Hello,

We run crop surveys for farms and need a small fixed-wing mapping drone that one agronomist can carry, throw by hand and leave to fly its lines. It comes down by itself on grass or stubble, so a blade that touches the ground must not wreck it. We plan on 1,000 a year.

It carries our multispectral camera, 59 x 41 x 28 mm, looking straight down. The lenses lie within the middle 44 x 24 mm of its underside, and each needs a clear 70.6 degree cone. The matching light sensor, 47 x 39.6 x 18.5 mm, looks at the sky. Both have Micro-USB ports and run on 5 V. The camera draws 8 W, and 12 W at its peaks, the sensor 1 W. With leads they weigh 135 g.

Ready to fly with that load it should weigh 1,100 g. We want 55 minutes in the air, speeds from 40 to 110 km/h and a 3 km radio link. Our crews' chargers take 11.1 V packs with XT60 plugs.

The span may be up to 1.25 m, but it travels in a car boot, so taken apart no piece may be longer than 750 mm. Putting it together and changing the battery must need no tools. Battery, camera, light sensor and motor must be replaceable over its life. It will stand in full sun and work from fields up to 2,000 m high.

The maker we have in mind moulds foam and small plastic parts. Its foam comes at 150 g/l only, and it cannot mould foam thinner than 3 mm.

Please send us your proposal.

**Design reasoning**

**1. What the flight asks for**

- A pack of 4.9 Ah at 11.1 V holds 54 Wh. Over 55 minutes that allows a mean of 59 W for everything on board.
- The foam is dense, so I size loads at 1.3 kg, not 1.1 kg. At 4 g, for gusts and pull-ups, the lift is 51 N.
- The planform has about 0.33 m². At 40 km/h and 2,000 m up (62 Pa) it needs a lift coefficient of 12.8 / (62 × 0.33) = 0.63, which a plain section gives.

**2. No tail, and the propeller behind**

A tail wants an arm of about 2.5 chords. With a 300 mm chord that is 750 mm before any nose is added, so the boom would need its own joint, and it would meet the stubble first. A swept flying wing avoids both. It pays with a narrow balance range: 3 degrees of washout and a 2 mm reflex trim it, and the centre of gravity must lie about 8 % of the mean chord ahead of the neutral point.

A propeller in front would dig in at each landing. At the back it leaves the nose free as a buffer, with 46 mm of solid foam ahead of the battery. The battery sits far forward to balance the motor. The camera sits at station 260 mm from the nose, close to the estimated balance point at 258, so it hardly affects trim.

**3. A foam skin on webs**

Plastic sheet 1 mm thick weighs about 1,050 g/m². Foam of 3.2 mm at 150 g/l weighs 480 g/m², and it springs back. Solid foam throughout would bring the aircraft to about 1.9 kg. So the nose, the tail and the thin elevons are solid. Most of the rest is a 3.2 mm skin on webs, 39 mm apart in the wings, and the wing's upper skin grows to 3.7 mm along its crest. Closed cells would swell in the sun and at height, so they vent through rod grooves and 4 x 3 mm notches.

**4. Wings that pull off**

A one-piece wing breaks the 750 mm limit. A single joiner tube would let each wing twist. So each wing has two carbon struts, 5.8 mm thick, which slide into 7 x 6 mm carbon tubes across the body.

One wing carries a third of the lift: 17 N, 187 mm out, or 3.2 N·m. Sweep puts this load 37 mm behind the rear strut, so that strut lifts with 24 N and the front one holds down with 7 N. At worst each bends under its own share: 24 × 187 / 14.8 mm³ = 303 MPa in the rear strut, and 290 MPa in its cross tube (15.5 mm³). Carbon tube should bear this; a load test must confirm it. A swept 6 x 5 mm spar carries bending outward from the struts. Two magnet pairs at each root are to keep the wing from sliding out; their pull has yet to be measured.

**5. Elevons without a plug in the wing**

A servo in the wing would need an electrical connector at each joint. Here each servo lies in the body, with its shaft on the hinge line. Its horn has a tongue that enters a funnel in the elevon as the wing is pushed home.

- Torque: full throw of 25 degrees at 110 km/h takes about 572 Pa × 0.0162 m² × 0.07 m × 0.3 = 0.19 N·m. The servo gives 0.35 N·m at its peak and 0.12 N·m lasting, which holds 15 degrees (0.19 × 15 / 25 = 0.11 N·m). So at top speed the autopilot must allow more than that for a second at most.
- Bearing: the horn turns in a bush seated in the end rib, which relieves the servo's shaft of most of the bending.
- Hinge: a foam hinge would have to be thinner than 3 mm. A folded PET film, 0.15 mm thick, does the job. The V beneath it opens 32 degrees, more than the throw.

**6. Propeller and ground**

The shaft runs 36.7 mm above the floor and a blade is 108 mm long, so an upright blade strikes. Two rubber rings hold the propeller on a tapered pilot 2 mm long, and it can tip off.

At 11,000 rpm the 178 mm pitch gives 32.6 m/s, just over the 30.6 m/s asked. The motor turns 1,150 rpm/V, or 0.0083 N·m/A, so its 0.2 N·m peak takes 24 A. The driver limits at 25 A, and also brakes the motor.

The motor sits on an aluminium plate held by three screws from behind, so it comes out aft with its plug while the body stays closed.

**7. Camera, sky and air data**

From the edge of the outer lens, 22 mm off centre, the view has spread to 25.3 mm where the window is tightest, at 26 mm. From there the opening flares. The light sensor lies on the spine. The antenna and the airspeed probe stand ahead of it on either side. An optical ground sensor looks down through the belly and guides the landing.

**8. Power and leads**

- The XT60 plug is the only switch. Its leads run to the motor driver.
- The autopilot's 4 A fuse is fed ahead of the motor's 40 A fuse, so the aircraft can still glide home under control if the motor's opens.
- Two 5 V, 3 A regulators keep camera and servos apart.
- Apart from the two servo leads, each kind of lead on the autopilot has its own pin count. Those two can be swapped, so the harness test must show that each servo answers for its own side.
- Camera and light sensor have about 50 mm of slack in their leads.

**Making, at 1,000 a year**

- Hull, nose, deck, hatches, wings, lower wing panels, elevons: steam-moulded foam. Webs have 1 degree of draft.
- Fin ribs and root ribs: PA6, injection moulded. Spar tees, elevon fittings, servo cradles, motor mount: PA6-GF30, for stiffness.
- Horns: acetal, to run in the bushes. Trays and the cradles of camera and light sensor: ASA. Airspeed probe: translucent PC.
- Belly skid: ABS sheet of 0.8 mm, vacuum formed, 0.6 mm at its thinnest.
- Hinge strips: die-cut film, folded hot.
- Motor plate: laser-cut 6061. Propeller hub: turned 6061.
- Autopilot and motor driver: FR4 circuit boards.
- Bought: carbon tubes, motor, servos, propeller, magnets, connectors, battery.

**Assembly**

1. Bond ground sensor, camera cradle and both loaded trays into the hull.
2. Bond in the cross tubes, in the jig that also sets the struts, then motor mount and servos.
3. Plug in and test the harness. Bond on nose, skid and fin ribs; fit the horns.
4. Fit out the deck, connect it and bond it on.
5. Screw in the motor on its plate. Fit camera, battery and hatches.
6. Build each wing on its carbon frame, close it with the lower panel and hinge its elevon.
7. Push the wings home and fit the propeller last.

**Check against the brief**

- Span up to 1.25 m: met, 1,100 mm.
- No piece over 750 mm: met. A wing is longest, about 645 mm corner to corner.
- 1,100 g: **missed**. I estimate 1,263 g before wiring; the 150 g/l foam is the cause. The larger pack below brings it to about 1,340 g plus wiring, and no small change saves over 240 g: may we seek a maker of lighter foam, whose stiffness must then be tested, or would you accept that weight?
- 55 minutes: **missed** at 59 W; the true mean is to be tested. 59 W empties the pack with no reserve, and the extra mass works against it. With a fifth kept back for the landing, it lasts 54 × 0.8 / 59 = 0.73 h, or 44 minutes. The pack must grow to at least 4.9 / 0.8 = 6.1 Ah, which adds about 80 g and calls for a larger bay and new sums for balance and loads. To keep the balance, its middle must lie 330 × 180 / 410 = 145 mm ahead of the balance point, not 180. That is 35 mm further aft, where the XT60 socket stands, so the bay has to be laid out anew.
- 40 to 110 km/h: to be tested. The top end has little propeller pitch in hand: the thrust left at 110 km/h must be worked out, and a steeper propeller chosen if it falls short of the drag.
- 3 km link: to be tested.
- Camera view: met as drawn, with 0.5 mm to spare at the window once the camera's play is taken off. The foam's moulding tolerance can use that up, so the window must be widened by as much before release.
- Light sensor's sky: met overhead. The antenna rises 18 degrees above its horizon and the turning propeller about 25, so low sun is to be tested.
- 5 V supply: met at the regulator, 15 W against 13 W. The peaks put 2.6 A through the camera's Micro-USB port, more than the usual 1.8 A, so the camera's maker must confirm the port for that current, and its warmth is to be tested.
- 11.1 V and XT60: met.
- No tools for wings and battery: met, with magnets, a hook-and-loop strap and, for the propeller, rubber rings.
- Foam no thinner than 3 mm: met in skins and webs (3.2 mm) and trailing edges (3.6 mm); the roofs of the servo pockets are about 4 mm. Under the rear corners of the motor driver's tray the hull comes so close to 3 mm that it must be measured, and the tray raised if it is less.
- Replaceable battery, camera, light sensor and motor: met. Boards and servos are the exception, since the bonded deck must be cut open to reach them.
- Hand launch, landing by itself, blade strike, sun and height: provided for, to be tested. But the propeller passes close to the hand that throws, so the autopilot must hold the motor still from plugging in until it senses that the aircraft has flown clear. That software isn't in the model yet. The height lost meanwhile is to be tested.

Other weak spots: the thin skins dent more easily than solid foam. The horn's tongue has 0.15 mm of play about 13 mm from the hinge, or 0.7 degrees at the elevon. Trim and balance are worked out, not flown. Flights up to 110 km/h must prove both before release, and that the elevons don't flutter with this play.

The model that follows doesn't have the larger pack, and it can't be released without it. The foam waits for your answer.

design.py (build123d, millimetres) builds the pieces and their assembly, and ends with product, the parts list, where each made piece names the folder of its shop programs. Part 1 of 3:

FILE: design.py
"""Flying-wing crop-mapping drone: foam centre body, two plug-in wings with elevons, one pusher propeller."""
import math
from functools import cache

from build123d import *


# ---------------------------------------------------------------- sizes
# The airframe's origin is the nose, on the plane of the wing chords. A station is a distance aft of the nose.
CHORD_Z = 36.7  # height of the chord plane when the skid lies on the floor
HALF_SPAN = 550
EDGE = 3.6  # trailing edges, thickened to fill the foam mould
DRAFT, SHUT_OFF = 1, 4  # of walls, and of openings where the halves of a mould shut on each other
ROOT_R = 0.6  # inside corners of cradles, tray and motor mount
CLEAR = 70  # reaches past the skin, up or down
FOAM_DENSITY = 0.15  # g/cm3
SKIN, STOUT_WEB, CREST = 3.2, 3.6, 0.5
# Notches in the webs let the cells of shoulders and tips breathe at height and in the sun: width and depth; their stations
BREATHER, SHOULDER_BREATHERS, TIP_BREATHER = (4, 3), (200, 265), 480

# Pod: station, half width, height of the back, depth of the belly, height of the widest line
POD = [(0, 0, 8, -8, 8), (3, 10, 15, -1, 8), (10, 30, 22, 6, 8), (22, 50, 29, 14, 8), (47, 70, 39, 24, 7), (78, 84, 46, 31, 5),
       (105, 91, 49, 34, 3), (130, 94, 51, 36, 1), (180, 91, 52, 36, 0), (230, 80, 49, 35, 0), (285, 63, 42, 32, 0),
       (338, 44, 32, 27, 0), (382, 31, 24, 24, 0), (404, 25, 23.5, 23.5, 0), (420, 23.5, 23.5, 23.5, 0)]
POD_WIDEST, TAIL = 130, 416
RIDGE, RIDGE_END = 0.1, 230  # the nose's faint crease
# Centre wing: x, leading edge, trailing edge, thickness
CENTRE = [(0, 0, 419, 30), (20, 6, 419, 30), (28, 9, 413, 30), (50, 22, 416, 31), (84, 78, 421, 32), (92, 94, 422, 32),
          (100, 104, 423, 32), (120, 123, 426, 31), (140, 137, 429, 30), (164, 154, 429, 30)]
LANES = [0.08, 0.2, 0.35, 0.5, 0.63, 0.74, 0.83, 0.9, 0.95, 0.98, 1, 1.02, 1.06, 1.12, 1.2, 1.32, 1.46, 1.6, 1.73, 1.86, 2]
# Hump over each servo: station, height; it grows between two distances from the centre line
HUMP = [(0, 0), (220, 0), (290, 2), (340, 6.5), (375, 11), (390, 12), (405, 9), (429, 0)]
HUMP_FROM, HUMP_FULL = 50, 112
# Wing: x, leading edge, trailing edge, thickness, rise
WING = [(150, 144, 461, 29, 0), (470, 372, 629, 25, 0), (480, 379, 634, 24, 1), (495, 391, 641, 22, 5), (510, 406, 648, 19, 13),
        (525, 427, 654, 16, 21), (540, 456, 661, 12, 29), (HALF_SPAN + 2, 484, 666, 10, 35)]
WING_SECTIONS = (150, 190, 230, 270, 310, 350, 385, 415, 438, 455, 468, 480, 492, 503, 514, 524, 534, 543, WING[-1][0])
TIP_TOE = 7  # the tip's edge runs in by this much toward its front
# Camber, of the thickness; rise of the trailing edge behind the hinge line; twist about that line at the tip.
# With the centre of gravity 8 % of the mean chord ahead of the neutral point, they trim it for cruise with the elevons at 0
CAMBER, REFLEX, WASHOUT = 0.17, 2, 3

# Fin ribs
RIB_IN, RIB_OUT, RIB_KINK, RIB_FLARE, RIB_WALL, RIB_WEB = 144, 153, 171, 0.35, 1.1, 1.2
RIB_TAPER = 0.005  # the band shrinks so much a millimetre, for draft
FIN = [(296, 16), (320, 23), (345, 30), (365, 35), (385, 38), (410, 39.5), (434, 39)]  # upper edge: station, height
FIN_TIP, FIN_KNEE, FIN_LEAN = (442, 34), 18, 7
RIB_PAD = (228, 286, -5, 0)  # foam tongue inside the rib: stations and heights
RIB_WINDOWS = [(257, 6.5, 60, 8), (348, 4.5, 52, 14)]  # station, height, length and depth
RIB_GATE, GATE_RELIEF = (296, 8), 0.8  # station and width of the gate on the band's lower lip; room for a gate's vestige in the foam
WING_GAP = 0.2

# Seams, hatches and notches: x, station
DECK_FRONT, SEAM, HATCH_SEAM = 143, 0.3, 0.5
DECK = [(67, DECK_FRONT), (67, 180), (RIB_IN, 180), (RIB_IN, 407), (122, 406), (90, 393), (60, 380), (34.5, 372), (29, 390), (25.4, 404), (24, 416), (24, 430)]
BATTERY_HATCH = [(0, 50), (36, 57), (57, 74), (72, 98), (76.5, 124), (76.5, DECK_FRONT)]
CAMERA_HATCH = [(56, 230), (42, 289)]
BATTERY_LEDGE, CAMERA_LEDGE, LEDGE_W = 27, 24, 6
PARTING = (-10, 22, 47, 78, 105, 130, 155, 180)  # stations of the joint between hull and nose, under the tape
SHOULDER_WEBS, SHOULDER_IN, DECK_FRAME = [((110, 105), (110, 326)), ((80, 218), (66, 380))], 62, (188, 37)
NOTCHES = [(0, DECK_FRONT, 8.5, 32), (0, 230, 8.5, 30), (33.5, 289, 7.5, 26), (-33.5, 289, 7.5, 26)]  # x, station, radius, floor
LIP, LIP_T = 3, 6  # at its middle notch each hatch is undercut for a fingertip
VENT_X, VENT_PITCH, VENT_FRONT, VENT_BACK, VENT_SLANT, VENT_W, VENT_HOLE = 4.2, 10.2, 268.5, 280.5, 7, 4.4, 6
HATCH_MAGNET, WING_MAGNET = (5, 2), (6, 3)
BATTERY_MAGNETS, CAMERA_MAGNETS = [(0, 57), (-69, 135), (69, 135)], [(-47.5, 236.5), (47.5, 236.5), (-37, 283), (37, 283)]

# Carbon frame. One jig sets the pitch of tubes and struts while they are bonded; the rear ones float fore and aft in the ribs' sleeves
TUBES, TUBE_D, TUBE_BORE, STRUT_D, STRUT_BORE, FLOAT = (218, 312), 7, 6, 5.8, 4, (0, 1)
SPAR_ROOT, SPAR_SWEEP, SPAR_LENGTH, SPAR_D, SPAR_BORE = 174, 35.5, 345, 6, 5
STRUT_FROM, FRONT_STRUT_TO = (90, 75), 200
TEE_D, TEE_BACK, TEE_AHEAD, TEE_STOP, TEE_BRANCH = 8.6, 8, 22, 12, 30
SLEEVE_LENGTH, ROOT_WEB, ROOT_HALF = 10, 1.5, 5
WING_MAGNETS, ROOT_END, ROOT_GATE = (195, 296), 314, (265, 4)  # the root rib's gate: station and width
PANEL = [(150, 0.026, 0.87), (470, 0.028, 0.87), (495, 0.032, 0.86), (520, 0.048, 0.82), (539, 0.08, 0.75)]  # lower skin: x, from and to in parts of the chord
WING_WEBS = range(193, 510, 39)
SPAR_CROSSING = SPAR_ROOT + (TUBES[1] - TUBES[0]) / math.tan(math.radians(SPAR_SWEEP))

# Elevons. Beside the hinge, places count outward and aft from where its line leaves the rib
HINGE_STATION, HINGE_Z, HINGE_SWEEP, THROW = 387, 7, 28, 25
ELEVON_END, ELEVON_SLOT, HINGE_GAP, HINGE_V = 380, 2, 0.6, 32
ELEVON_ROOT = [(11, -5), (11, 13), (7, 17), (7, 53), (45, 107)]
STRIP_T, STRIP_LEG, STRIP_FROM, STRIP_LENGTH = 0.15, 9, 18, 232
STIFFENER, STIFFENER_AT, STIFFENER_TOP = (210, 1, 4), (135, -22), -6
FITTING_PLATE = [(7, 12), (13, 12), (16, 14), (23, 22), (30, 79), (30, 85), (7, 53)]
FITTING_BLOCK = [(2.3, -3.3), (3, -4.6), (9, -1.4), (9, 9), (16, 17), (15.5, 31), (6.3, 31), (6.3, 11), (7.5, 9), (7.5, -0.5)]
FITTING_T, FITTING_SEAT, FITTING_SLOPE, BLOCK_HALF = 1.2, 0.6, 4.3, 2.1
TONGUE, TONGUE_PLAY, TONGUE_NOSE = (13.2, 16, 23, 2), (1.2, 0.15), (1.2, 0.6)  # reach, from, to, thickness; play along and across; its point
FUNNEL, FUNNEL_LIP = (3, 3.9), 0.8  # depth and half height: it catches an elevon that stands 11 degrees off
HORN_D, HORN_FROM, HORN_TO, HORN_ARM = 6.8, -12.5, 6, (1.8, 5.8, 30, 6)
# Servo, 23 x 12 x 28 class, along the hinge line
SERVO_TOP, SERVO_CASE, SERVO_OFFSET, SERVO_LUG, SERVO_PITCH = -16, (22, 23, 12), 5.5, -21.5, 28
SPLINE = (4.6, 4, 15, 3)  # tip, root, teeth, length
CRADLE_FLOOR, CRADLE_LENGTH = 1.5, 12
BUSH_BORE, BUSH_D, BUSH_L, BUSH_FOOT = 7, 10, 6, 2

# Bays and what lies in them
BATTERY, BATTERY_STATION, BATTERY_FLOOR, BATTERY_PLAY = (104, 62, 25), 78, -9, 0.5
BATTERY_STOP, BATTERY_SLIDE, CHEEK = 3.5, 32, 12  # the pack slides forward under the nose and drops in ahead of its stops
STRAP, STRAP_STATION = (20, 1), 92
XT60, XT60_AT, XT60_MOUTH, XT60_PITCH, XT60_MATE = (8, 16, 16), (20, 126), -6, 7.2, 7  # XT60E-M: body; x and station; height of its mouth
XT60_FLANGE, XT60_HOLES = (27, 2), 21
MR30, MR30_STATION, MR30_PITCH, MR30_MATE = (13.3, 5.2, 14.5), 392, 3.5, 6
LEAD_WAY, LEAD_WAY_W, LEAD_WAY_FLOOR = [(31, 205), (38, 218), (43, 240)], 11, -15
SERVO_WAY, SERVO_WAY_W = [(44, 228), (98, 315), (114, 349)], 7
AIR_SLOT, AIR_FLOOR = 30, -26
BAY_FLOOR, TRAY_T, TRAY_BEAM, BOSS_D, BOSS_H = -12, 1.2, 7, 5, 6
BOARD_T, BOARD_CORNER, BOARD_HOLE = 1.2, 2, 2.4
PILOT, PILOT_STATION, PILOT_HOLES = (88, 54), 180, (80, 46)
DRIVER, DRIVER_STATION, DRIVER_HOLES, DRIVER_FLOOR, DRIVER_ROOF = (34, 72), 342, (28, 66), -17.5, 10
# Sockets on the autopilot, JST XH: x, y, turn, pins. Each kind of lead has its own number of pins, and fits no other socket
SOCKETS = {"left servo": (-29, -22, 0, 3), "ground": (-14, -22, 0, 6), "camera": (14, -22, 0, 5), "right servo": (29, -22, 0, 3), "link": (-39.5, -8, 90, 4)}
XH_PITCH, XH_W, XH_H, XH_PLUG_H, PLUG_GRIP = 2.5, 5.75, 7, 7.5, 0.04
PRESSURE_AT, BARBS, AERIAL_AT, LAMP_PADS, SERVICE_X = (29, 19), (1.4, 3.2), (-33, 23), (40, 16), -14
BATTERY_PADS, PHASE_PADS, LINK_SOCKET = [(7.5, 32), (1, 32)], [(-7.5, -32), (0, -32), (7.5, -32)], (-9.5, 20.5, 0, 4)
BATTERY_HOLE, PHASE_HOLE = 2.5, 2.15
GROUND_SENSOR, GROUND_FLOOR, GROUND_LENS = (22, 22, 12), -26, 10
CAMERA, CAMERA_STATION, CAMERA_SEAT, CAMERA_VIEW = (59, 41, 28), 260, -18.5, 70.6
CAMERA_WINDOW, CAMERA_PORTS, CAMERA_PORT_Z, CAMERA_KEY, FINGER_ROOM = (52, 32), (12, -4), 23.5, 8, (257, 26)
USB_PLUG, USB_BLADE = (8, 14, 7), (5, 6.9, 1.85)  # Micro-USB B
TUB_WALL, TUB_PLAY, CAMERA_RIM, CATCH_W, BARB, SUN_PORT = 1.1, 0.15, 14, 8, 0.85, (14, 24)
SKID_T, SKID_TOP, SKID_END, SKID_WINDOW, SKID_CORNER, SKID_EYE = 0.6, -24, 320, (72, 52), 10, 20

# Spine and probes
SUN, SUN_STATION, SUN_SEAT = (39.6, 47, 18.5), 331, 15.5
SUN_WINDOW, SUN_WINDOW_Y, SUN_RIM, SUN_RIM_Z = (19, 17), 10, 3.6, 32
SUN_SEAM, SUN_SEAM_Y = 0.4, -13
RAMP_W, RAMP_END, RAMP_END_Z, RAMP_FOOT = 38, 381, 24.5, 16
PROBE_X, ANTENNA_STATION, PITOT_STATION, PROBE_Z = 38, 154, 156, 46
ANTENNA, PITOT, PITOT_SINK, PITOT_BORE_Y = (7, 4.5, 44), (6, 17, 27), 9, 5.4
ANTENNA_STEM = (5, 16)
STATIC_D, STATIC_Z, LAMP, LAMP_Z = 1, 16, (3, 5), -3
TAPE_T, TAPE_HALF, TAPE_SPAN = 0.4, 6, (163, 250, 360, 470, 490, 510, 530)

# Motor and propeller, counted aft from the motor's face
MOTOR_FACE, COWL_D, COWL_END, COWL_BORE, MOUNT_WALL = 433, 47, 16, 43.8, 1.2
SPIGOT_D, SPIGOT_FROM, KEY_W, KEY_R = 30, -49, 2, 17.5
PLATE_T, PLATE_D, PLATE_BORE, PLATE_ARM, PLATE_NOTCH, PLATE_CIRCLE, PLATE_TURNS = 1.5, 29, 8, 8, 5.6, 19.6, (15, 165, 270)
MOTOR_HOLES, MOTOR_HOLE, WIRE_CIRCLE, WIRE_HOLE = [(8, 0), (-8, 0), (0, 9.5), (0, -9.5)], 3.2, 9.8, 5  # 16 x 19 cross pattern
MOTOR_D, MOTOR_BASE, CAN_FROM, CAN_TO, MOTOR_LENGTH = 34.5, 8, 8.5, 21, 27.5
STATOR_D, STATOR_FROM, STATOR_L, SLOTS, POLES, SHAFT_D, SHAFT_FLAT = 28, 10, 8, 12, 14, 4, 1.6
BEARING, BEARINGS_AT = (4, 9, 4), (0, 15)  # size 684
HUB_AT, HUB_D, HUB_L, PILOT_D, PILOT_PLAY, PILOT_L, POST_Z, POST_L, LEAD_IN = 28, 15, 12, 6, 0.02, 2, 5, 10, 0.3
PILOT_LAND, PILOT_TIP, POST_SLEEVE = 0.5, 5, (4, 3.1, 3.5)
PROP_HUB_D, PROP_HUB_L, PROP_PITCH, RING_D = 14, 9, 178, 2
BLADE = [(5, 8, 5), (10, 9.4, 4.6), (17, 14.5, 3.8), (27, 21.5, 3), (45, 23, 2.4), (65, 20.5, 1.9), (85, 16, 1.4), (100, 10.5, 1), (108, 4, 0.7)]  # radius, chord, thickness

SIDES = (1, -1)  # right, left
UP, DOWN = (0, 0, 1), (0, 0, -1)
CUT, KEEP = Mode.SUBTRACT, Mode.INTERSECT
ON_BASE = (Align.CENTER, Align.CENTER, Align.MIN)
ON_TOP = (Align.CENTER, Align.CENTER, Align.MAX)


# ---------------------------------------------------------------- sketches
def sin(degrees):
    return math.sin(math.radians(degrees))


def cos(degrees):
    return math.cos(math.radians(degrees))


def tan(degrees):
    return math.tan(math.radians(degrees))


def facing_up(wire):
    face = Face(wire)
    return face if face.normal_at().Z > 0 else -face


def plan(points, z, radius=0):
    """A level outline through places (x, station)."""
    area = sum(b[0] * a[1] - a[0] * b[1] for a, b in zip(points, [*points[1:], points[0]]))
    face = Face(Wire.make_polygon([(x, -station, z) for x, station in (points if area > 0 else points[::-1])]))
    return face.fillet_2d(radius, face.vertices()) if radius else face


def both_sides(points):
    return [*points, *[(-x, station) for x, station in points[::-1] if x]]


def inset(points, gap):
    """An outline that runs aft on its right side, drawn in by a gap."""
    corners = [Vector(p) for p in points]
    normals = [Vector(a.Y - b.Y, b.X - a.X).normalized() for a, b in zip(corners, corners[1:] + corners[:1])]
    moved = [p + (m + n) * (gap / (1 + m.dot(n))) for p, m, n in zip(corners, normals[-1:] + normals[:-1], normals)]
    return [(p.X, p.Y) for p in moved]


def pad(x, station, z, width, length, radius=0):
    return plan([(x + i * width / 2, station + k * length / 2) for i, k in ((-1, -1), (1, -1), (1, 1), (-1, 1))], z, radius)


def disc(x, station, z, d):
    return Face(Wire.make_circle(d / 2, Plane(origin=(x, -station, z))))


def channel(points, z, width, side=1):
    """A strip with round ends along a line through places (x, station)."""
    line = Wire.make_polygon([(side * x, -station, z) for x, station in points], close=False)
    return facing_up(line.offset_2d(width / 2))


def web(start, end, edge, way):
    """A foam web between two places (x, station). It thickens from its free edge at that height toward the skin above (1) or below (-1)."""
    a, b = (Vector(x, -station, edge) for x, station in (start, end))
    out, root = (b - a).cross(Vector(UP)).normalized(), a + Vector(UP) * way * CLEAR
    thin, thick = out * SKIN / 2, out * (SKIN / 2 + CLEAR * tan(DRAFT))
    return Solid.extrude(Face(Wire.make_polygon([a - thin, a + thin, root + thick, root - thick])), b - a)


def upright(points, x):
    """An outline through places (station, z), in a fore and aft plane."""
    return Face(Wire.make_polygon([(x, -station, z) for station, z in points]))


def hinge_frame(side):
    """X outward along the hinge, Y forward. On the left it is the right one turned over."""
    return Plane(origin=(side * RIB_OUT, -HINGE_STATION, HINGE_Z), x_dir=(side * cos(HINGE_SWEEP), -sin(HINGE_SWEEP), 0), z_dir=(0, 0, side))


def by_hinge(points):
    return [(RIB_OUT + out, HINGE_STATION + aft) for out, aft in points]


def rib_line(x):
    """A face of the rib from nose to tail: it flares out near the leading edge."""
    return [(x + RIB_FLARE * 60, RIB_KINK - 60), (x, RIB_KINK), (x, 700)]


def inboard_of(x, z=-CLEAR):
    return plan(both_sides([(x + RIB_FLARE * 60, -20), *rib_line(x)]), z)


# ---------------------------------------------------------------- the skin
def curve(rows, at):
    """The row at a place between the given rows, on curves that pass through them and never overshoot."""
    def rate(i, c):
        return (rows[i + 1][c] - rows[i][c]) / (rows[i + 1][0] - rows[i][0])

    def slope(i, c):
        a, b = rate(max(i - 1, 0), c), rate(min(i, len(rows) - 2), c)
        return 2 * a * b / (a + b) if a * b > 0 else 0

    k = max(0, min(len(rows) - 2, sum(r[0] <= at for r in rows) - 1))
    step = rows[k + 1][0] - rows[k][0]
    t = max(0, min(1, (at - rows[k][0]) / step))
    return [(1 + 2 * t) * (1 - t) ** 2 * rows[k][c] + t * t * (3 - 2 * t) * rows[k + 1][c]
            + step * t * (1 - t) * ((1 - t) * slope(k, c) - t * slope(k + 1, c)) for c in range(1, len(rows[0]))]


def ease(at, start, end):
    t = max(0, min(1, (at - start) / (end - start)))
    return t * t * (3 - 2 * t)


def aerofoil(part, thick, side):
    """Height of the upper (1) or depth of the lower (-1) skin at a part of the chord."""
    half = 1.5 * thick * math.sqrt(part) * (1 - part) * (1 - 0.45 * part) + EDGE / 2 * part
    return half + side * CAMBER * thick * 6.75 * part * (1 - part) ** 2


def pod_row(station):
    return curve([(math.sqrt(s), *row) for s, *row in POD], math.sqrt(max(station, 0)))


@cache
def leading_edge(x):
    """Station of the centre body's outline; round the nose it is the pod's own."""
    if x >= CENTRE[4][0]:
        return curve(CENTRE, x)[0]
    low, high = 0, POD_WIDEST
    for _ in range(40):
        middle = (low + high) / 2
        low, high = (middle, high) if pod_row(middle)[0] < x else (low, middle)
    return low


def body_height(x, station, side):
    """Height of the centre body's upper (1) or lower (-1) skin: pod and wing, blended where they meet."""
    front, (_, back, thick) = leading_edge(x), curve(CENTRE, x)
    half, top, belly, mid = pod_row(station)
    wing = aerofoil(max(0, min(1, (station - front) / (back - front))), thick, side)
    out = min(x / max(half, 1e-6), 1)
    pod = ((top if side > 0 else belly) - side * mid) * math.sqrt(1 - out ** (2.4 - 0.4 * ease(station, POD_WIDEST, TAIL)))
    if side > 0:
        wing += curve(HUMP, station + HUMP[-1][0] - back)[0] * ease(x, HUMP_FROM, HUMP_FULL)
        pod *= 1 - RIDGE * out * max(0, 1 - station / RIDGE_END)
    blend = 0.7 * wing + 1e-6
    return mid + side * (max(pod, wing) + max(blend - abs(pod - wing), 0) ** 2 / (4 * blend))


def round_the_chord(count):
    """Side and part of the chord, from the upper trailing edge round the nose to the lower one, closest at the nose."""
    return [(1 if k < 0 else -1, 1.25 * (k / count) ** 2 / (abs(k) / count + 0.25)) for k in range(-count, count + 1)]


def closed(points):
    return Wire([Edge.make_spline([Vector(p) for p in points], parameters=list(range(len(points)))), Edge.make_line(points[-1], points[0])])


def lane_x(lane, station):
    """Lanes run fore and aft. Those from 0 to 1 cover the pod and follow its taper; 1 to 2 cover the centre wing."""
    half = pod_row(max(station, POD_WIDEST))[0]
    return half * abs(lane) if abs(lane) <= 1 else half + (CENTRE[-1][0] - half) * (abs(lane) - 1)


def body_section(lane):
    front, back = leading_edge(lane_x(lane, 0)), curve(CENTRE, lane_x(lane, POD[-1][0]))[1]
    stations = [(side, front + part * (back - front)) for side, part in round_the_chord(30)]
    return closed([(math.copysign(lane_x(lane, s), lane), -s, body_height(lane_x(lane, s), s, side)) for side, s in stations])


def lining(height, side, sections, wall):
    """All that lies within the upper (1) or lower (-1) skin by more than a wall. Each section is a list of places (x, station)."""
    def section(places, at_end):
        points = []
        for x, station in places:
            slope = 0 if at_end else height(x - 0.05, station, side) - height(x + 0.05, station, side)
            normal = Vector(slope, height(x, station + 0.05, side) - height(x, station - 0.05, side), 0.1).normalized()
            points.append(Vector(x, -station, height(x, station, side)) - normal * side * wall)
        feet = [Vector(p.X, p.Y, -side * CLEAR) for p in (points[-1], points[0])]
        return Wire([Edge.make_spline(points, parameters=list(range(len(points)))), *Wire.make_polygon([points[-1], *feet, points[0]], close=False).edges()])

    return Solid.make_loft([section(places, places in (sections[0], sections[-1])) for places in sections])


def spaced(front, back, count):
    """Stations that lie closest at the front."""
    return [front + (back - front) * (k / count) * (k / count + 0.15) / 1.15 for k in range(count + 1)]


@cache
def body_skin():
    return Solid.make_loft([body_section(lane) for lane in [*(-v for v in LANES[::-1]), 0, *LANES]])


@cache
def body_lining(side, wall=SKIN):
    def places(lane):
        front = max(leading_edge(lane_x(lane, 0) + 5 * sin(turn)) + 5 * cos(turn) for turn in range(0, 90, 10))
        return [(math.copysign(lane_x(lane, s), lane), s) for s in spaced(front, HINGE_STATION, 26)]

    return lining(lambda x, *more: body_height(abs(x), *more), side, [places(lane) for lane in [*(-v for v in LANES[::-1]), 0, *LANES]], wall)


@cache
def centre_body():
    """All the foam between the ribs, before it is parted into hull, nose, deck and hatches."""
    start, end, low, high = RIB_PAD
    with BuildPart() as body:
        add(body_skin())
        extrude(inboard_of(RIB_IN) - pad(0, TAIL + 10, -CLEAR, COWL_D + 4, 20), 2 * CLEAR, mode=KEEP)
        extrude(pad(0, (start + end) / 2, low, 2 * (RIB_OUT - RIB_WEB), end - start, 3), high - low)
    return body.part


def wing_row(x):
    (x0, *root), (x1, *bend) = WING[:2]
    return [a + (b - a) * (x - x0) / (x1 - x0) for a, b in zip(root, bend)] if x <= x1 else curve(WING, x)


def wing_chord(x, station):
    """Height of the wing's chord: the tip's rise, the washout and the reflex."""
    _, back, _, rise = wing_row(x)
    hinge = HINGE_STATION + (x - RIB_OUT) * tan(HINGE_SWEEP)
    twist = WASHOUT * (x - RIB_OUT) / (HALF_SPAN - RIB_OUT)
    return rise + (station - hinge) * tan(twist) + REFLEX * (max(station - hinge, 0) / (back - hinge)) ** 2


def wing_height(x, station, side):
    front, back, thick, _ = wing_row(x)
    return wing_chord(x, station) + side * aerofoil(min(1, (station - front) / (back - front)), thick, side)


@cache
def wing_skin():
    def section(x):
        front, back = wing_row(x)[:2]
        stations = [(side, front + part * (back - front)) for side, part in round_the_chord(14)]
        return closed([(x, -station, wing_height(x, station, side)) for side, station in stations])

    return Solid.make_loft([section(x) for x in WING_SECTIONS])


@cache
def wing_lining(side, wall=SKIN):
    """The upper skin is stouter along its crest."""
    def height(x, station, side):
        front, back = wing_row(x)[:2]
        part = (station - front) / (back - front)
        return wing_height(x, station, side) - CREST * (side > 0) * (ease(part, 0.15, 0.3) - ease(part, 0.42, 0.57))

    sections = [[(x, s) for s in spaced(wing_row(x)[0] + 4, wing_row(x)[1] - 10, 14)] for x in (RIB_IN, *WING_SECTIONS[1:-1], HALF_SPAN)]
    return lining(height, side, sections, wall)


def rib_skin(wall=0):
    """The band round the rib, or the room within that wall. Behind the fin's foot its top is drafted the other way."""
    def section(x):
        def height(station, side):
            taper = RIB_TAPER * (1 - 1.5 * ease(station, FIN[0][0] - 12, FIN[0][0] + 12) * (side > 0 and not wall))
            return body_height(x, station, side) * (1 - taper * (x - RIB_IN))

        front, back = leading_edge(x), CENTRE[-1][2] - 3 * wall
        points = []
        for side, part in round_the_chord(24):
            station = front + part * (back - front)
            along = Vector(0, -0.02, height(station + 0.02, side) - height(station, side)).normalized()
            inward = Vector(0, -side * along.Z * 1.2, side * along.Y) if part else Vector(0, -1.2, 0)
            points.append(Vector(x, -station, height(station, side)) + inward * wall)
        return closed(points)

    return Solid.make_loft([section(x) for x in (RIB_IN - 3, RIB_OUT, CENTRE[-1][0])])


# ---------------------------------------------------------------- foam
def battery_hatch_outline(z, gap=0):
    right = inset(both_sides(BATTERY_HATCH), gap)[:len(BATTERY_HATCH)]
    arch = [Vector(-x, -station, z) for x, station in right[:0:-1]] + [Vector(x, -station, z) for x, station in right]
    return facing_up(Wire([Edge.make_spline(arch), Edge.make_line(arch[-1], arch[0])]))


def camera_hatch_outline(z, gap=0):
    return plan(inset(both_sides(CAMERA_HATCH), gap), z, 4 - gap)


def deck_outline(gap=0):
    return plan(inset(both_sides(DECK), gap), 0)


def servo_room(side, start, end, back, front, z):
    """An outline beside a servo: from and to along the hinge, and behind and ahead of it."""
    corners = [hinge_frame(side).from_local_coords((u, v, 0)) for u, v in ((start, back), (end, back), (end, front), (start, front))]
    return plan([(p.X, -p.Y) for p in corners], z)


def shared_seats():
    """Seats that lie half in the hull and half in the deck: cross tubes, motor spigot with its root and keys, air duct."""
    spigot = MOTOR_FACE + SPIGOT_FROM
    return [*(Solid.make_cylinder(TUBE_D / 2 + 0.05, 400, Plane(origin=(-200, -s, 0), z_dir=(1, 0, 0))) for s in TUBES),
            Solid.make_cylinder(SPIGOT_D / 2 + 0.2, 40, Plane(origin=(0, -spigot, 0), z_dir=(0, -1, 0))),
            Solid.make_cone(SPIGOT_D / 2, SPIGOT_D / 2 + 2, 2, Plane(origin=(0, 1 - TAIL, 0), z_dir=(0, -1, 0))),
            Solid.extrude(pad(0, spigot + 22, -KEY_R, KEY_W + 0.1, 36), (0, 0, 2 * KEY_R)),
            Solid.make_cylinder(SPIGOT_D / 2 - 2.5, 12, Plane(origin=(0, 10 - spigot, 0), z_dir=(0, -1, 0)))]


def tub_size(size, more=0):
    return [side + 2 * (TUB_WALL + TUB_PLAY + more) + 0.1 for side in size[:2]]


def magnet_seats(places, z, more=0):
    return [disc(x, station, z, HATCH_MAGNET[0] + 0.1 + 2 * more) for x, station in places]


def finger_lip(notch, z, more=0):
    """The recess under a hatch's edge, at a finger notch."""
    x, station, radius, _ = notch
    return pad(x, station, z, 2 * (radius + more), 2 * (HATCH_SEAM + LIP + more), 2 + more)


def lip_height(notch):
    return body_height(*notch[:2], 1) - LIP_T


def parting_line():
    """The pod's widest line, as places (station, z)."""
    return [*((station, pod_row(station)[3]) for station in PARTING[:-1]), (PARTING[-1], 0)]


def nose_zone():
    """Over the widest line, ahead of the deck."""
    side = upright([*parting_line(), (PARTING[-1], CLEAR), (PARTING[0], CLEAR)], -HALF_SPAN)
    return Solid.extrude(side, (2 * HALF_SPAN, 0, 0))


def crush_nose():
    """The solid foam ahead of the battery and round its front corners."""
    side, front = BATTERY[0] / 2 + BATTERY_PLAY, BATTERY_STATION - BATTERY[1] / 2 - BATTERY_PLAY
    return plan(both_sides([(RIB_IN, -20), (RIB_IN, front + CHEEK), (side, front + CHEEK), (side, front)]), -CLEAR)


def shoulder_webs(edge, way, inner):
    """The webs of the centre wing. Those of the hull are bonded to those of nose and deck; the cross webs carry the tubes."""
    lines = [*SHOULDER_WEBS, *(((inner, station), (RIB_IN, station)) for station in TUBES)]
    return [web(*[(side * x, station) for x, station in line], edge, way) for line in lines for side in SIDES]


def hull_webs():
    """Under the two trays, and in the centre wing."""
    front, tray = BATTERY_STATION - BATTERY[1] / 2 - 2, PILOT_STATION + PILOT[1] / 2
    webs = [*shoulder_webs(3, -1, 0), web((0, front), (0, XT60_AT[1]), BAY_FLOOR, -1)]
    for side in SIDES:
        webs += [web((side * PILOT_HOLES[0] / 2, front), (side * PILOT_HOLES[0] / 2, tray), BAY_FLOOR, -1),
                 web((side * DRIVER_HOLES[0] / 2, DRIVER_STATION - DRIVER[1] / 2), (side * DRIVER_HOLES[0] / 2, DRIVER_STATION + DRIVER[1] / 2), DRIVER_FLOOR, -1)]
    return webs


def hull_bosses():
    """The tops of the seats that stand on the hull's skin: battery socket, ground sensor, camera and servos."""
    return [pad(*XT60_AT, BAY_FLOOR, XT60_FLANGE[0] + 2 * SKIN + 1, XT60[0] + 2 * SKIN + 1, 4),
            pad(0, PILOT_STATION, GROUND_FLOOR + 4, *[side + 2 * SKIN + 0.3 for side in GROUND_SENSOR[:2]], 5),
            pad(0, CAMERA_STATION, CAMERA_SEAT + 3, *tub_size(CAMERA, SKIN + 0.2), 7),
            *(servo_room(side, SERVO_LUG - CRADLE_LENGTH - 4, 10, -16, 27, 1) for side in SIDES)]


def driver_bay(z, play):
    return pad(0, DRIVER_STATION, z, DRIVER[0] + 2 * play, DRIVER[1] + 2 * play, 3)


@cache
def make_hull():
    seat = CAMERA_SEAT - TUB_WALL
    with BuildPart() as hollow:
        add(body_lining(-1))
        extrude(plan(inset(both_sides([(RIB_IN, -20), *DECK[3:8]]), SKIN), -CLEAR), CLEAR + 20, mode=KEEP)
        extrude(crush_nose(), 2 * CLEAR, mode=CUT)
        add(hull_webs(), mode=CUT)
        for top in hull_bosses():
            extrude(top, CLEAR, dir=DOWN, mode=CUT)
    with BuildPart() as hull:
        add(centre_body())
        add(nose_zone(), mode=CUT)
        extrude(plan(both_sides([(x + 20 * (x == RIB_IN), station) for x, station in DECK]), 0), CLEAR, mode=CUT)
        add(hollow.part, mode=CUT)
        # Rooms of the battery's strap and socket, the motor driver and the servos, and the battery leads' way
        extrude(pad(0, STRAP_STATION, BAY_FLOOR - STRAP[1] - 0.5, BATTERY[0], STRAP[0] + 2), 3, mode=CUT)
        extrude([pad(*XT60_AT, AIR_FLOOR, XT60_FLANGE[0] + 0.6, XT60[0] + 0.6, 2), pad(XT60_AT[0], XT60_AT[1] + 8, AIR_FLOOR, XT60[2] - 3, 12)], BAY_FLOOR + 1 - AIR_FLOOR, mode=CUT)
        extrude(channel(LEAD_WAY, LEAD_WAY_FLOOR, LEAD_WAY_W), 1 - LEAD_WAY_FLOOR, mode=CUT)
        extrude(driver_bay(DRIVER_FLOOR, 0.2), BOSS_H, mode=CUT)
        extrude(driver_bay(DRIVER_FLOOR + BOSS_H - 1, 1.5), -DRIVER_FLOOR, mode=CUT)
        floor = HINGE_Z - SERVO_CASE[2] / 2 - 0.1 - CRADLE_FLOOR
        for side in SIDES:
            extrude(servo_room(side, SERVO_LUG - CRADLE_LENGTH - 0.2, 10, -11.5, 22.5, floor), 1, mode=CUT)
        add(shared_seats(), mode=CUT)
        # The shoulders' outer cells breathe into the bays
        extrude([pad(side * SHOULDER_WEBS[0][0][0], station, -BREATHER[1], 2 * SKIN, BREATHER[0]) for side in SIDES for station in SHOULDER_BREATHERS],
                BREATHER[1] + 1, taper=-DRAFT, mode=CUT)
        # Reliefs for the vestiges of the fin ribs' gates
        gate, gate_w = RIB_GATE
        lip = body_height(RIB_IN, gate, -1) + RIB_WALL
        extrude([pad(side * RIB_IN, gate, lip + 0.6, 2 * GATE_RELIEF, gate_w + 2) for side in SIDES], 5, dir=DOWN, taper=-DRAFT, mode=CUT)
        # Seats and flared windows of camera and ground sensor; cooling air comes in behind the camera
        extrude(pad(0, CAMERA_STATION, seat, *tub_size(CAMERA), 4), 10, taper=-DRAFT, mode=CUT)
        extrude(pad(0, CAMERA_STATION, seat - 3.5, *CAMERA_WINDOW, 3), 4, mode=CUT)
        extrude(pad(0, CAMERA_STATION, seat - 3.5, *CAMERA_WINDOW, 3), 14, dir=DOWN, taper=-CAMERA_VIEW / 2 - 5, mode=CUT)
        extrude(air_slot(), 15, taper=-SHUT_OFF, mode=CUT)
        extrude(pad(0, PILOT_STATION, GROUND_FLOOR, GROUND_SENSOR[0] + 0.1, GROUND_SENSOR[1] + 0.1, 2), 10, taper=-DRAFT, mode=CUT)
        extrude(disc(0, PILOT_STATION, GROUND_FLOOR + 1, GROUND_LENS + 2), 13, dir=DOWN, taper=-15, mode=CUT)
    return hull.part


def air_slot():
    return pad(0, CAMERA_STATION + CAMERA_WINDOW[1] / 2 + 5, AIR_FLOOR, AIR_SLOT, 14)


@cache
def make_nose():
    """The upper half ahead of the deck, with the battery hatch's well."""
    with BuildPart() as hollow:
        add(body_lining(1))
        extrude(pad(0, 100, -5, 2 * (RIB_IN - STOUT_WEB), 200), CLEAR, mode=KEEP)
        extrude(crush_nose(), 2 * CLEAR, mode=CUT)
        add(shoulder_webs(-1, 1, SHOULDER_IN), mode=CUT)
        extrude([battery_hatch_outline(BATTERY_LEDGE - SKIN, -SKIN), pad(0, BATTERY_HATCH[0][1], BATTERY_LEDGE - SKIN, 2 * BATTERY[0], 20)], CLEAR, mode=CUT)
        extrude(magnet_seats(BATTERY_MAGNETS, BATTERY_LEDGE - HATCH_MAGNET[1] - SKIN, SKIN), SKIN + 2, mode=CUT)
    with BuildPart() as opening:
        extrude(battery_hatch_outline(0, LEDGE_W), CLEAR)
        extrude(pad(0, DECK_FRONT - 3, 0, 2 * (BATTERY_HATCH[-1][0] - LEDGE_W - 1), 14), CLEAR)
        extrude(magnet_seats(BATTERY_MAGNETS, 0, SKIN), CLEAR, mode=CUT)
    with BuildPart() as nose:
        add(centre_body())
        add(nose_zone(), mode=KEEP)
        extrude(pad(0, DECK_FRONT + 30, -5, 2 * DECK[0][0], 60), CLEAR, mode=CUT)
        add(hollow.part, mode=CUT)
        extrude(battery_hatch_outline(BATTERY_LEDGE), CLEAR, mode=CUT)
        add(opening.part, mode=CUT)
        extrude(magnet_seats(BATTERY_MAGNETS, BATTERY_LEDGE - HATCH_MAGNET[1]), 4, mode=CUT)
    return nose.part


def deck_wells(wall=0):
    """The floors of all that is sunk into the deck, or of the walls round it: camera hatch, finger notches, light sensor and probes."""
    return [camera_hatch_outline(CAMERA_LEDGE - wall, -wall), *magnet_seats(CAMERA_MAGNETS, CAMERA_LEDGE - HATCH_MAGNET[1] - wall, wall),
            *(disc(x, station, floor - wall, 2 * (radius + wall)) for x, station, radius, floor in NOTCHES),
            pad(0, SUN_STATION, SUN_SEAT - TUB_WALL - wall, *tub_size(SUN, 0.3 + wall), 4 + wall),
            pad(0, SUN_STATION, SUN_RIM_Z - TUB_WALL - wall, *[side + 2 * (SUN_RIM + wall) + 0.4 for side in SUN[:2]], 5 + wall),
            ramp_outline(RAMP_FOOT - wall, -0.1 - wall).moved(Location((0, -SUN_STATION))),
            disc(-PROBE_X, ANTENNA_STATION, PROBE_Z - wall, ANTENNA[0] + 0.1 + 2 * wall),
            pad(PROBE_X, PITOT_STATION, PROBE_Z - PITOT_SINK - wall, PITOT[0] + 0.1 + 2 * wall, PITOT[1] + 0.1 + 2 * wall, PITOT[0] / 2 + wall)]


def camera_opening():
    """The plugged camera passes the ledge, which is cut back on both sides for finger and thumb"""
    with BuildPart() as opening:
        extrude(camera_hatch_outline(-1, HATCH_SEAM), CLEAR)
        extrude(pad(0, FINGER_ROOM[0], -1, 2 * RIB_IN, FINGER_ROOM[1]), CLEAR, mode=KEEP)
        extrude(plan(inset(both_sides(CAMERA_HATCH), LEDGE_W - 0.5), -1), CLEAR)
        extrude(magnet_seats(CAMERA_MAGNETS, -1, SKIN), CLEAR, mode=CUT)
    return opening.part


@cache
def make_deck():
    """Bonded on over the tubes, the motor mount and the tested electronics."""
    frame, frame_edge = DECK_FRAME
    with BuildPart() as hollow:
        add(body_lining(1))
        extrude(plan(inset(both_sides(DECK[:8]), SEAM + SKIN), -1), CLEAR, mode=KEEP)
        add([*shoulder_webs(-1, 1, SHOULDER_IN), web((-RIB_IN, frame), (RIB_IN, frame), frame_edge, 1)], mode=CUT)
        for floor in [*deck_wells(SKIN), disc(-PROBE_X, ANTENNA_STATION, PROBE_Z - ANTENNA_STEM[1], ANTENNA_STEM[0] + 0.1 + 2 * SKIN)]:
            extrude(floor, CLEAR, mode=CUT)
    with BuildPart() as deck:
        add(centre_body())
        extrude(deck_outline(SEAM), CLEAR, mode=KEEP)
        add(hollow.part, mode=CUT)
        for floor in deck_wells():
            extrude(floor, CLEAR, mode=CUT)
        # A lead-in to the light sensor's well clears the root of its cradle's rim
        extrude(pad(0, SUN_STATION, SUN_RIM_Z - TUB_WALL - 1, *tub_size(SUN), 3.7), 1.2, taper=-45, mode=CUT)
        # Ways through for camera, leads, tubes and the service plug
        add(camera_opening(), mode=CUT)
        extrude([pad(0, SUN_STATION, -1, SUN[0] - 8, SUN[1] - 8, 3), disc(-PROBE_X, ANTENNA_STATION, 1, ANTENNA_STEM[0] + 0.1),
                 pad(PROBE_X, PITOT_STATION, 1, PITOT[0] - 2, PITOT[1] - 2, 1.9)], CLEAR, mode=CUT)
        extrude(pad(0, DECK_FRONT + 2, -1, 2 * DECK[0][0] - 16, 8), BATTERY_LEDGE - 1, mode=CUT)
        # Rooms of the motor driver, the servos and their leads
        extrude(driver_bay(-1, 1.5), DRIVER_ROOF + 1, mode=CUT)
        for side in SIDES:
            extrude([servo_room(side, -44, SERVO_TOP, -11.5, 22.5, -1), servo_room(side, SERVO_TOP - 1, 5, -6.5, 22.5, -1)], HINGE_Z + SERVO_CASE[2] / 2 + 1.3, mode=CUT)
            extrude(channel(SERVO_WAY, -1, SERVO_WAY_W, side), HINGE_Z + 2.5, mode=CUT)
        add(shared_seats(), mode=CUT)
    return deck.part


@cache
def make_battery_hatch():
    with BuildPart() as hollow:
        add(body_lining(1))
        extrude(battery_hatch_outline(0, HATCH_SEAM + SKIN), CLEAR, mode=KEEP)
        extrude([*magnet_seats(BATTERY_MAGNETS, 0, SKIN), finger_lip(NOTCHES[0], 0, SKIN)], CLEAR, mode=CUT)
    with BuildPart() as hatch:
        add(body_skin())
        extrude(battery_hatch_outline(BATTERY_LEDGE, HATCH_SEAM), CLEAR, mode=KEEP)
        add(hollow.part, mode=CUT)
        extrude(magnet_seats(BATTERY_MAGNETS, BATTERY_LEDGE), HATCH_MAGNET[1], mode=CUT)
        extrude(finger_lip(NOTCHES[0], 0), lip_height(NOTCHES[0]), mode=CUT)
    return hatch.part


@cache
def make_camera_hatch():
    with BuildPart() as hollow:
        add(body_lining(1))
        extrude(camera_hatch_outline(0, HATCH_SEAM + SKIN), CLEAR, mode=KEEP)
        extrude([*magnet_seats(CAMERA_MAGNETS, 0, SKIN), finger_lip(NOTCHES[1], 0, SKIN)], CLEAR, mode=CUT)
    with BuildPart() as hatch:
        add(body_skin())
        extrude(camera_hatch_outline(CAMERA_LEDGE, HATCH_SEAM), CLEAR, mode=KEEP)
        add(hollow.part, mode=CUT)
        extrude(magnet_seats(CAMERA_MAGNETS, CAMERA_LEDGE), HATCH_MAGNET[1], mode=CUT)
        extrude(finger_lip(NOTCHES[1], 0), lip_height(NOTCHES[1]), mode=CUT)
        for side in SIDES:  # posts that hold the camera down
            x, station, foot = side * 22, CAMERA_STATION - 3, CAMERA_SEAT + CAMERA[2]
            extrude(pad(x, station, foot, 6, 10, 2), body_height(abs(x), station, 1) - SKIN / 2 - 0.4 - foot, taper=-DRAFT)
        with BuildSketch(Plane.XY.offset(CAMERA_LEDGE - 1)):
            for side in SIDES:
                for x in (VENT_X, VENT_X + VENT_PITCH):
                    SlotCenterPoint((side * (x + VENT_SLANT / 2), -(VENT_FRONT + VENT_BACK) / 2), (side * x, -VENT_FRONT), VENT_W)
            with Locations((0, 1 - VENT_BACK)):
                Circle(VENT_HOLE / 2)
        extrude(amount=CLEAR, mode=CUT)
    return hatch.part


def spar_frame():
    """X outward along the right spar, from where its line crosses the front strut."""
    return Plane(origin=(SPAR_ROOT, -TUBES[0], 0), x_dir=(cos(SPAR_SWEEP), -sin(SPAR_SWEEP), 0))


def tee_places():
    """The right wing's tees: the spar ends in the front one and runs through the rear one."""
    return [Location((SPAR_ROOT, -TUBES[0], 0)),
            Plane(origin=(SPAR_CROSSING, -TUBES[1], 0), x_dir=(-cos(SPAR_SWEEP), sin(SPAR_SWEEP), 0), z_dir=DOWN).location]

def rod_groove(frame, start, end, d):
    """A groove with a round floor for a rod along the frame's X, open to the underside."""
    r = d / 2 + 0.05
    rim = Wire([Edge.make_three_point_arc((start, -r, 0), (start, 0, r), (start, r, 0)),
                *Wire.make_polygon([(start, r, 0), (start, r + 0.5, -20), (start, -r - 0.5, -20), (start, -r, 0)], close=False).edges()])
    return frame * Solid.extrude(Face(rim), (end - start, 0, 0))


def panel_rim():
    """The lower skin's seam: out along the leading edge, round the tip and in to the elevon's slot."""
    def at_part(x, part):
        front, back = wing_row(x)[:2]
        return x, front + part * (back - front)

    return [*(at_part(x, part) for x, part, _ in PANEL), *(at_part(x, part) for x, _, part in PANEL[:0:-1]), at_part(ELEVON_END, PANEL[0][2])]


def panel_zone():
    rim = panel_rim()
    with BuildPart() as zone:
        extrude(plan([*rim, (rim[0][0], rim[-1][1])], -30), CLEAR + 10)
        add(wing_lining(-1), mode=CUT)
    return zone.part


@cache
def wing_blank():
    """The right wing as one solid, with the seat for its root rib."""
    slot, notch = ELEVON_END + ELEVON_SLOT, ELEVON_ROOT[0][0]
    with BuildPart() as blank:
        add(wing_skin())
        extrude(plan([*rib_line(RIB_OUT + WING_GAP)[:2], *by_hinge([(WING_GAP, -8), (notch, -2.5)]), hinge_face(RIB_OUT + notch), hinge_face(slot),
                      (slot, 700), (HALF_SPAN + TIP_TOE / 6, 700), (HALF_SPAN - 2 * TIP_TOE, 245)], -CLEAR), 2 * CLEAR, mode=KEEP)
        extrude(pad(RIB_OUT, (WING_MAGNETS[0] + ROOT_END) / 2, -20, 2 * (WING_GAP + ROOT_WEB), ROOT_END - WING_MAGNETS[0] + 2 * ROOT_HALF + 0.4), 20 + ROOT_HALF, mode=CUT)
    return blank.part


def hinge_face(x):
    return x, HINGE_STATION + (x - RIB_OUT) * tan(HINGE_SWEEP) - HINGE_GAP / cos(HINGE_SWEEP)


@cache
def make_right_wing():
    root, slot, rim = RIB_OUT + WING_GAP + ROOT_WEB, ELEVON_END + ELEVON_SLOT, panel_rim()
    strut_ends = (FRONT_STRUT_TO + 0.5, SPAR_CROSSING - TEE_STOP)
    # Cells between the webs that carry both skins, and webs that the carbon tubes are bonded to
    cells = [(root + 3, rim[0][1] + 5.5), *rim[1:-1], (slot, rim[-1][1] + 1), hinge_face(slot), hinge_face(root + 20), *by_hinge([(root - RIB_OUT, -9)]), (root, RIB_KINK)]
    with BuildPart() as hollow:
        add(wing_lining(1))
        extrude(plan(inset(cells, SKIN), -30), CLEAR + 10, mode=KEEP)
        add([web((x, 100), (x, 700), wing_chord(x, wing_row(x)[0]) - wing_row(x)[2] / 3, 1) for x in WING_WEBS], mode=CUT)
        for station, end in zip(TUBES, strut_ends):
            extrude(pad((RIB_OUT + end) / 2, station, -31, end - RIB_OUT, STOUT_WEB), 2 * CLEAR, mode=CUT)
        extrude(spar_frame() * pad(TEE_STOP + SPAR_LENGTH / 2 + 2, 0, -31, SPAR_LENGTH + 4, SKIN), 2 * CLEAR, mode=CUT)
    with BuildPart() as wing:
        add(wing_blank())
        add(panel_zone(), mode=CUT)
        add(hollow.part, mode=CUT)
        # Grooves for magnets, struts, spar and tees, and a relief for the vestige of the root rib's gate
        extrude(pad(RIB_OUT, ROOT_GATE[0], 0, 2 * ROOT_WEB, ROOT_GATE[1] + 2), ROOT_HALF + GATE_RELIEF, mode=CUT)
        for station in WING_MAGNETS:
            extrude(pad(RIB_OUT, station, -20, 2 * (WING_MAGNET[1] + 4), 2 * ROOT_HALF + 0.4), 20 + ROOT_HALF + 0.1, mode=CUT)
        for place in tee_places():
            corners = [(place * Location((x, y, 0))).position for x, y in tee_outline(TEE_D / 2 + 0.4)]
            extrude(plan([(p.X, -p.Y) for p in corners], -20), 20 + TEE_D / 2, mode=CUT)
        for station, end in zip(TUBES, strut_ends):
            add(rod_groove(Plane(origin=(0, -station, 0)), RIB_OUT - 1, end + 0.1, STRUT_D), mode=CUT)
            add(rod_groove(Plane(origin=(0, -station, 0)), RIB_OUT - 1, RIB_OUT + SLEEVE_LENGTH + 5, TEE_D + 2), mode=CUT)
        add(rod_groove(spar_frame(), TEE_STOP - 1, TEE_STOP + SPAR_LENGTH + 0.5, SPAR_D), mode=CUT)
        # The cells breathe along these grooves to the root, and the two beyond the spar through their webs
        for x in WING_WEBS[-2:]:
            roof = wing_height(x, TIP_BREATHER, -1) + SKIN + BREATHER[1]
            extrude(pad(x, TIP_BREATHER, roof, 2 * SKIN, BREATHER[0]), BREATHER[1] + SKIN, dir=DOWN, taper=-DRAFT, mode=CUT)
    return wing.part


@cache
def make_right_panel():
    """The wing's lower skin, bonded in after the carbon frame"""
    with BuildPart() as panel:
        add(wing_blank())
        add(panel_zone(), mode=KEEP)
    return panel.part


def make_left_panel():
    return mirror(make_right_panel(), Plane.YZ)


def fitting_plane():
    """The elevon's upper skin where the fitting lies, from where the hinge line leaves the rib."""
    along, ahead = hinge_frame(1).x_dir, hinge_frame(1).y_dir
    return Plane(origin=(0, 0, FITTING_SEAT), x_dir=along, z_dir=Vector(UP) * cos(FITTING_SLOPE) - ahead * sin(FITTING_SLOPE))


def fitting_plate(thickness):
    slab = fitting_plane() * Solid.make_box(200, 200, thickness, Plane(origin=(-100, -100, 0)))
    return slab & Solid.extrude(plan(FITTING_PLATE, -20), (0, 0, 40))


@cache
def make_right_elevon():
    hinge = hinge_frame(1)
    knee = HINGE_GAP * (1 - cos(HINGE_V)) / sin(HINGE_V)
    with BuildPart() as elevon:
        add(wing_skin())
        # Its nose is bevelled beneath the hinge, so that it can go down
        nose = [(-HINGE_GAP, 20), (-HINGE_GAP, knee), (-HINGE_GAP - 20 * tan(HINGE_V), knee - 20), (-100, knee - 20), (-100, 20)]
        extrude(hinge * Face(Wire.make_polygon([(-20, v, w) for v, w in nose])), 340, dir=hinge.x_dir, mode=KEEP)
        extrude(plan([*by_hinge(ELEVON_ROOT), (HALF_SPAN, 750), (HALF_SPAN, 350)], -20), 40, mode=KEEP)
        split(bisect_by=Plane(origin=(ELEVON_END, 0, HINGE_Z), z_dir=(-cos(8), 0, sin(8))))
        with Locations(hinge.origin):
            add(fitting_plate(5).moved(Location((-0.1, 0, 0))), mode=CUT)
        extrude(plan(by_hinge([(0, 0), (9.2, 8.8), (16.2, 16.8), (15.7, 31.2), (0, 31.2)]), HINGE_Z - BLOCK_HALF), 10, mode=CUT)
        extrude(pad(RIB_OUT + FITTING_BLOCK[6][0], HINGE_STATION + sum(TONGUE[1:3]) / 2, HINGE_Z - FUNNEL[1] - FUNNEL_LIP - 0.2, 10, TONGUE[2] - TONGUE[1] + 6), 5, mode=CUT)
        with Locations(hinge.location * Location((*STIFFENER_AT, STIFFENER_TOP))):
            Box(STIFFENER[0] + 1, STIFFENER[1] + 0.1, 20, align=ON_TOP, mode=CUT)
    return elevon.part


def make_left_wing():
    return mirror(make_right_wing(), Plane.YZ)


def make_left_elevon():
    return mirror(make_right_elevon(), Plane.YZ)


# ---------------------------------------------------------------- airframe mouldings
def fin_section():
    """The fin seen from behind: it rises from the rib's web and leans in."""
    lean = (CLEAR - FIN_KNEE) * tan(FIN_LEAN)
    return [(RIB_OUT, 0), (RIB_OUT, FIN_KNEE), (RIB_OUT - lean, CLEAR), (RIB_OUT - RIB_WEB - lean, CLEAR), (RIB_OUT - RIB_WEB, FIN_KNEE), (RIB_OUT - RIB_WEB, 0)]


def across(x, station, z, way=1):
    """A sketch plane square to the span."""
    return Plane(origin=(x, -station, z), x_dir=(0, 1, 0), z_dir=(way, 0, 0))


def sleeve(plane, d, play, length, taper):
    """A round plug that narrows from a plane by its taper, drawn out fore and aft by the play."""
    def section(z):
        across_it = d - 2 * z * tan(taper)
        with BuildSketch(plane.offset(z)) as outline:
            SlotCenterToCenter(play, across_it) if play else Circle(across_it / 2)
        return outline.sketch.wire()

    return Solid.make_loft([section(0), section(length)], ruled=True)


@cache
def make_right_fin_rib():
    inside, tail = RIB_OUT - RIB_WEB, CENTRE[-1][2]
    with BuildPart() as room:
        add(rib_skin(RIB_WALL))
        extrude(inboard_of(inside), 2 * CLEAR, mode=KEEP)
    with BuildPart() as fin:
        with BuildSketch(Plane.YZ):
            with BuildLine():
                edge = Spline(*[(-station, z) for station, z in FIN])
                tip = TangentArc(edge @ 1, (-FIN_TIP[0], FIN_TIP[1]), tangent=edge % 1)
                Polyline(tip @ 1, (0.5 - tail, 0.5), (-FIN[0][0], 0.5), edge @ 0)
            make_face()
        extrude(amount=2 * RIB_OUT)
        extrude(Face(Wire.make_polygon([(x, 0, z) for x, z in fin_section()])), 500, dir=(0, -1, 0), mode=KEEP)
    with BuildPart() as rib:
        add(rib_skin())
        extrude(plan(rib_line(RIB_IN) + rib_line(RIB_OUT)[::-1], -CLEAR), 2 * CLEAR, mode=KEEP)
        add(room.part, mode=CUT)
        add(fin.part)
        # Sleeves for the cross tubes, with lead-ins for the struts
        for station, play in zip(TUBES, FLOAT):
            add(sleeve(across(inside, station, 0, -1), TUBE_D + 2.6, play, 7, 1.2))
            add([sleeve(across(inside, station, 0, -1), TUBE_D + 0.06, play, 7, -0.7), sleeve(across(inside, station, 0), TUBE_BORE + 0.1, play, RIB_WEB, -30)], mode=CUT)
        # Magnet cups
        for station in WING_MAGNETS:
            with Locations(across(RIB_OUT, station, 0, -1)):
                Cone(WING_MAGNET[0] / 2 + 1.3, WING_MAGNET[0] / 2 + 1.2, WING_MAGNET[1] + 1.1, align=ON_BASE)
                Cylinder(WING_MAGNET[0] / 2 + 0.05, WING_MAGNET[1], align=ON_BASE, mode=CUT)
        # Two windows lighten the web. The horn's bush sits in the third, which takes its load up and down
        for station, z, length, depth in (*RIB_WINDOWS, (HINGE_STATION - RIB_WEB / 2 * tan(HINGE_SWEEP), HINGE_Z, BUSH_D + 2.4, BUSH_D + 0.1)):
            with BuildSketch(across(inside, station, z)):
                SlotOverall(length, depth)
            extrude(amount=RIB_WEB, mode=CUT)
    return rib.part


def make_left_fin_rib():
    return mirror(make_right_fin_rib(), Plane.YZ)


@cache
def make_root_rib():
    """Lies in the wing's root, on both struts, and carries the magnets. On the left it is turned over"""
    with BuildPart() as rib:
        with BuildSketch(across(0, (WING_MAGNETS[0] + ROOT_END) / 2, 0)):
            SlotCenterToCenter(ROOT_END - WING_MAGNETS[0], 2 * ROOT_HALF)
        extrude(amount=ROOT_WEB)
        for station, play in zip(TUBES, FLOAT):
            add(sleeve(across(0, station, 0), TEE_D + 0.1, play, SLEEVE_LENGTH, 0.8))
            add(sleeve(across(0, station, 0), STRUT_D + 0.06, play, SLEEVE_LENGTH, -0.6), mode=CUT)
        for station in WING_MAGNETS:
            with Locations(across(0, station, 0)):
                Cone(WING_MAGNET[0] / 2 + 1.3, WING_MAGNET[0] / 2 + 1.2, WING_MAGNET[1] + 1.1, align=ON_BASE)
                Cylinder(WING_MAGNET[0] / 2 + 0.05, WING_MAGNET[1], align=ON_BASE, mode=CUT)
    return rib.part


def tee_outline(r):
    """Round a spar tee in its own plane, at r from both tubes."""
    end = Vector(cos(SPAR_SWEEP), -sin(SPAR_SWEEP)) * (TEE_BRANCH + 0.4)
    out = Vector(sin(SPAR_SWEEP), cos(SPAR_SWEEP)) * r
    return [(-TEE_BACK - 0.4, r), (TEE_AHEAD + 0.4, r), (TEE_AHEAD + 0.4, -r), ((end + out).X, (end + out).Y), ((end - out).X, (end - out).Y),
            (r * tan(SPAR_SWEEP / 2) * -1, -r), (-TEE_BACK - 0.4, -r)]


def tee_bore():
    r = SPAR_D / 2 + 0.03
    return Solid.make_cone(r, r + 0.28, TEE_BACK + TEE_AHEAD, Plane(origin=(TEE_AHEAD, 0, 0), z_dir=(-1, 0, 0)))


def tee_branch(r, top, length):
    """A U of that radius along the tee's branch."""
    rim = Wire([Edge.make_three_point_arc((0, -r, 0), (0, 0, -r), (0, r, 0)),
                *Wire.make_polygon([(0, r, 0), (0, r, top), (0, -r, top), (0, -r, 0)], close=False).edges()])
    return Solid.extrude(Face(rim), (length, 0, 0)).rotate(Axis.Z, -SPAR_SWEEP)


@cache
def make_spar_tee():
    """One tube runs through its sleeve, the other ends in its trough"""
    with BuildPart() as trough:
        add(tee_branch(SPAR_D / 2 + 0.02, TEE_D, TEE_BRANCH))
        split(bisect_by=Plane.XZ.offset(TEE_D / 2 + 0.05))
    with BuildPart() as tee:
        add(tee_branch(TEE_D / 2 - 0.1, 2.8, TEE_BRANCH))
        split(bisect_by=Plane.XZ)
        with Locations(Plane.YZ.offset(-TEE_BACK)):
            Cylinder(TEE_D / 2, TEE_BACK + TEE_AHEAD, align=ON_BASE)
        add([tee_bore(), trough.part], mode=CUT)
    return tee.part


def round_the_tongue(*sections):
    """A wedge round the middle of the horn's tongue, through sections: distance from the rib, length beyond the tongue's, height."""
    _, start, end, _ = TONGUE
    return Solid.make_loft([Wire.make_rect(end - start + more, height, across(x, (start + end) / 2, 0)) for x, more, height in sections], ruled=True)


def fitting_pocket():
    """A funnel toward the rib takes the horn's tongue as the wing is pushed home, and lifts the elevon into line."""
    (reach, *_, thick), (along, over), (depth, half), mouth = TONGUE, TONGUE_PLAY, FUNNEL, FITTING_BLOCK[6][0]
    return round_the_tongue((mouth - 0.5, along + 1.1, 2 * half + 0.1), (mouth, along + 1, 2 * half), (mouth + depth, along + 0.1, thick + over + 0.04), (reach + 0.5, along, thick + over))


@cache
def make_right_fitting():
    with BuildPart() as fitting:
        add(fitting_plate(FITTING_T))
        add(Solid.make_loft([plan(inset(FITTING_BLOCK, gap), z).outer_wire() for gap, z in ((0, -BLOCK_HALF), (0.07, BLOCK_HALF))]))
        mouth = FITTING_BLOCK[6][0]
        add(round_the_tongue((mouth, 5, 2 * (FUNNEL[1] + FUNNEL_LIP)), (mouth + FUNNEL[0] + 1, 4.6, 2 * BLOCK_HALF - 0.2)))
        add(fitting_pocket(), mode=CUT)
    return fitting.part


def make_left_fitting():
    return mirror(make_right_fitting(), Plane.YZ)


def spline_section(x):
    tip, root, teeth, _ = SPLINE
    turns = [(180 * k / teeth, (root if k % 2 else tip) / 2) for k in range(2 * teeth)]
    return Face(Wire.make_polygon([(x, r * cos(turn), r * sin(turn)) for turn, r in turns]))
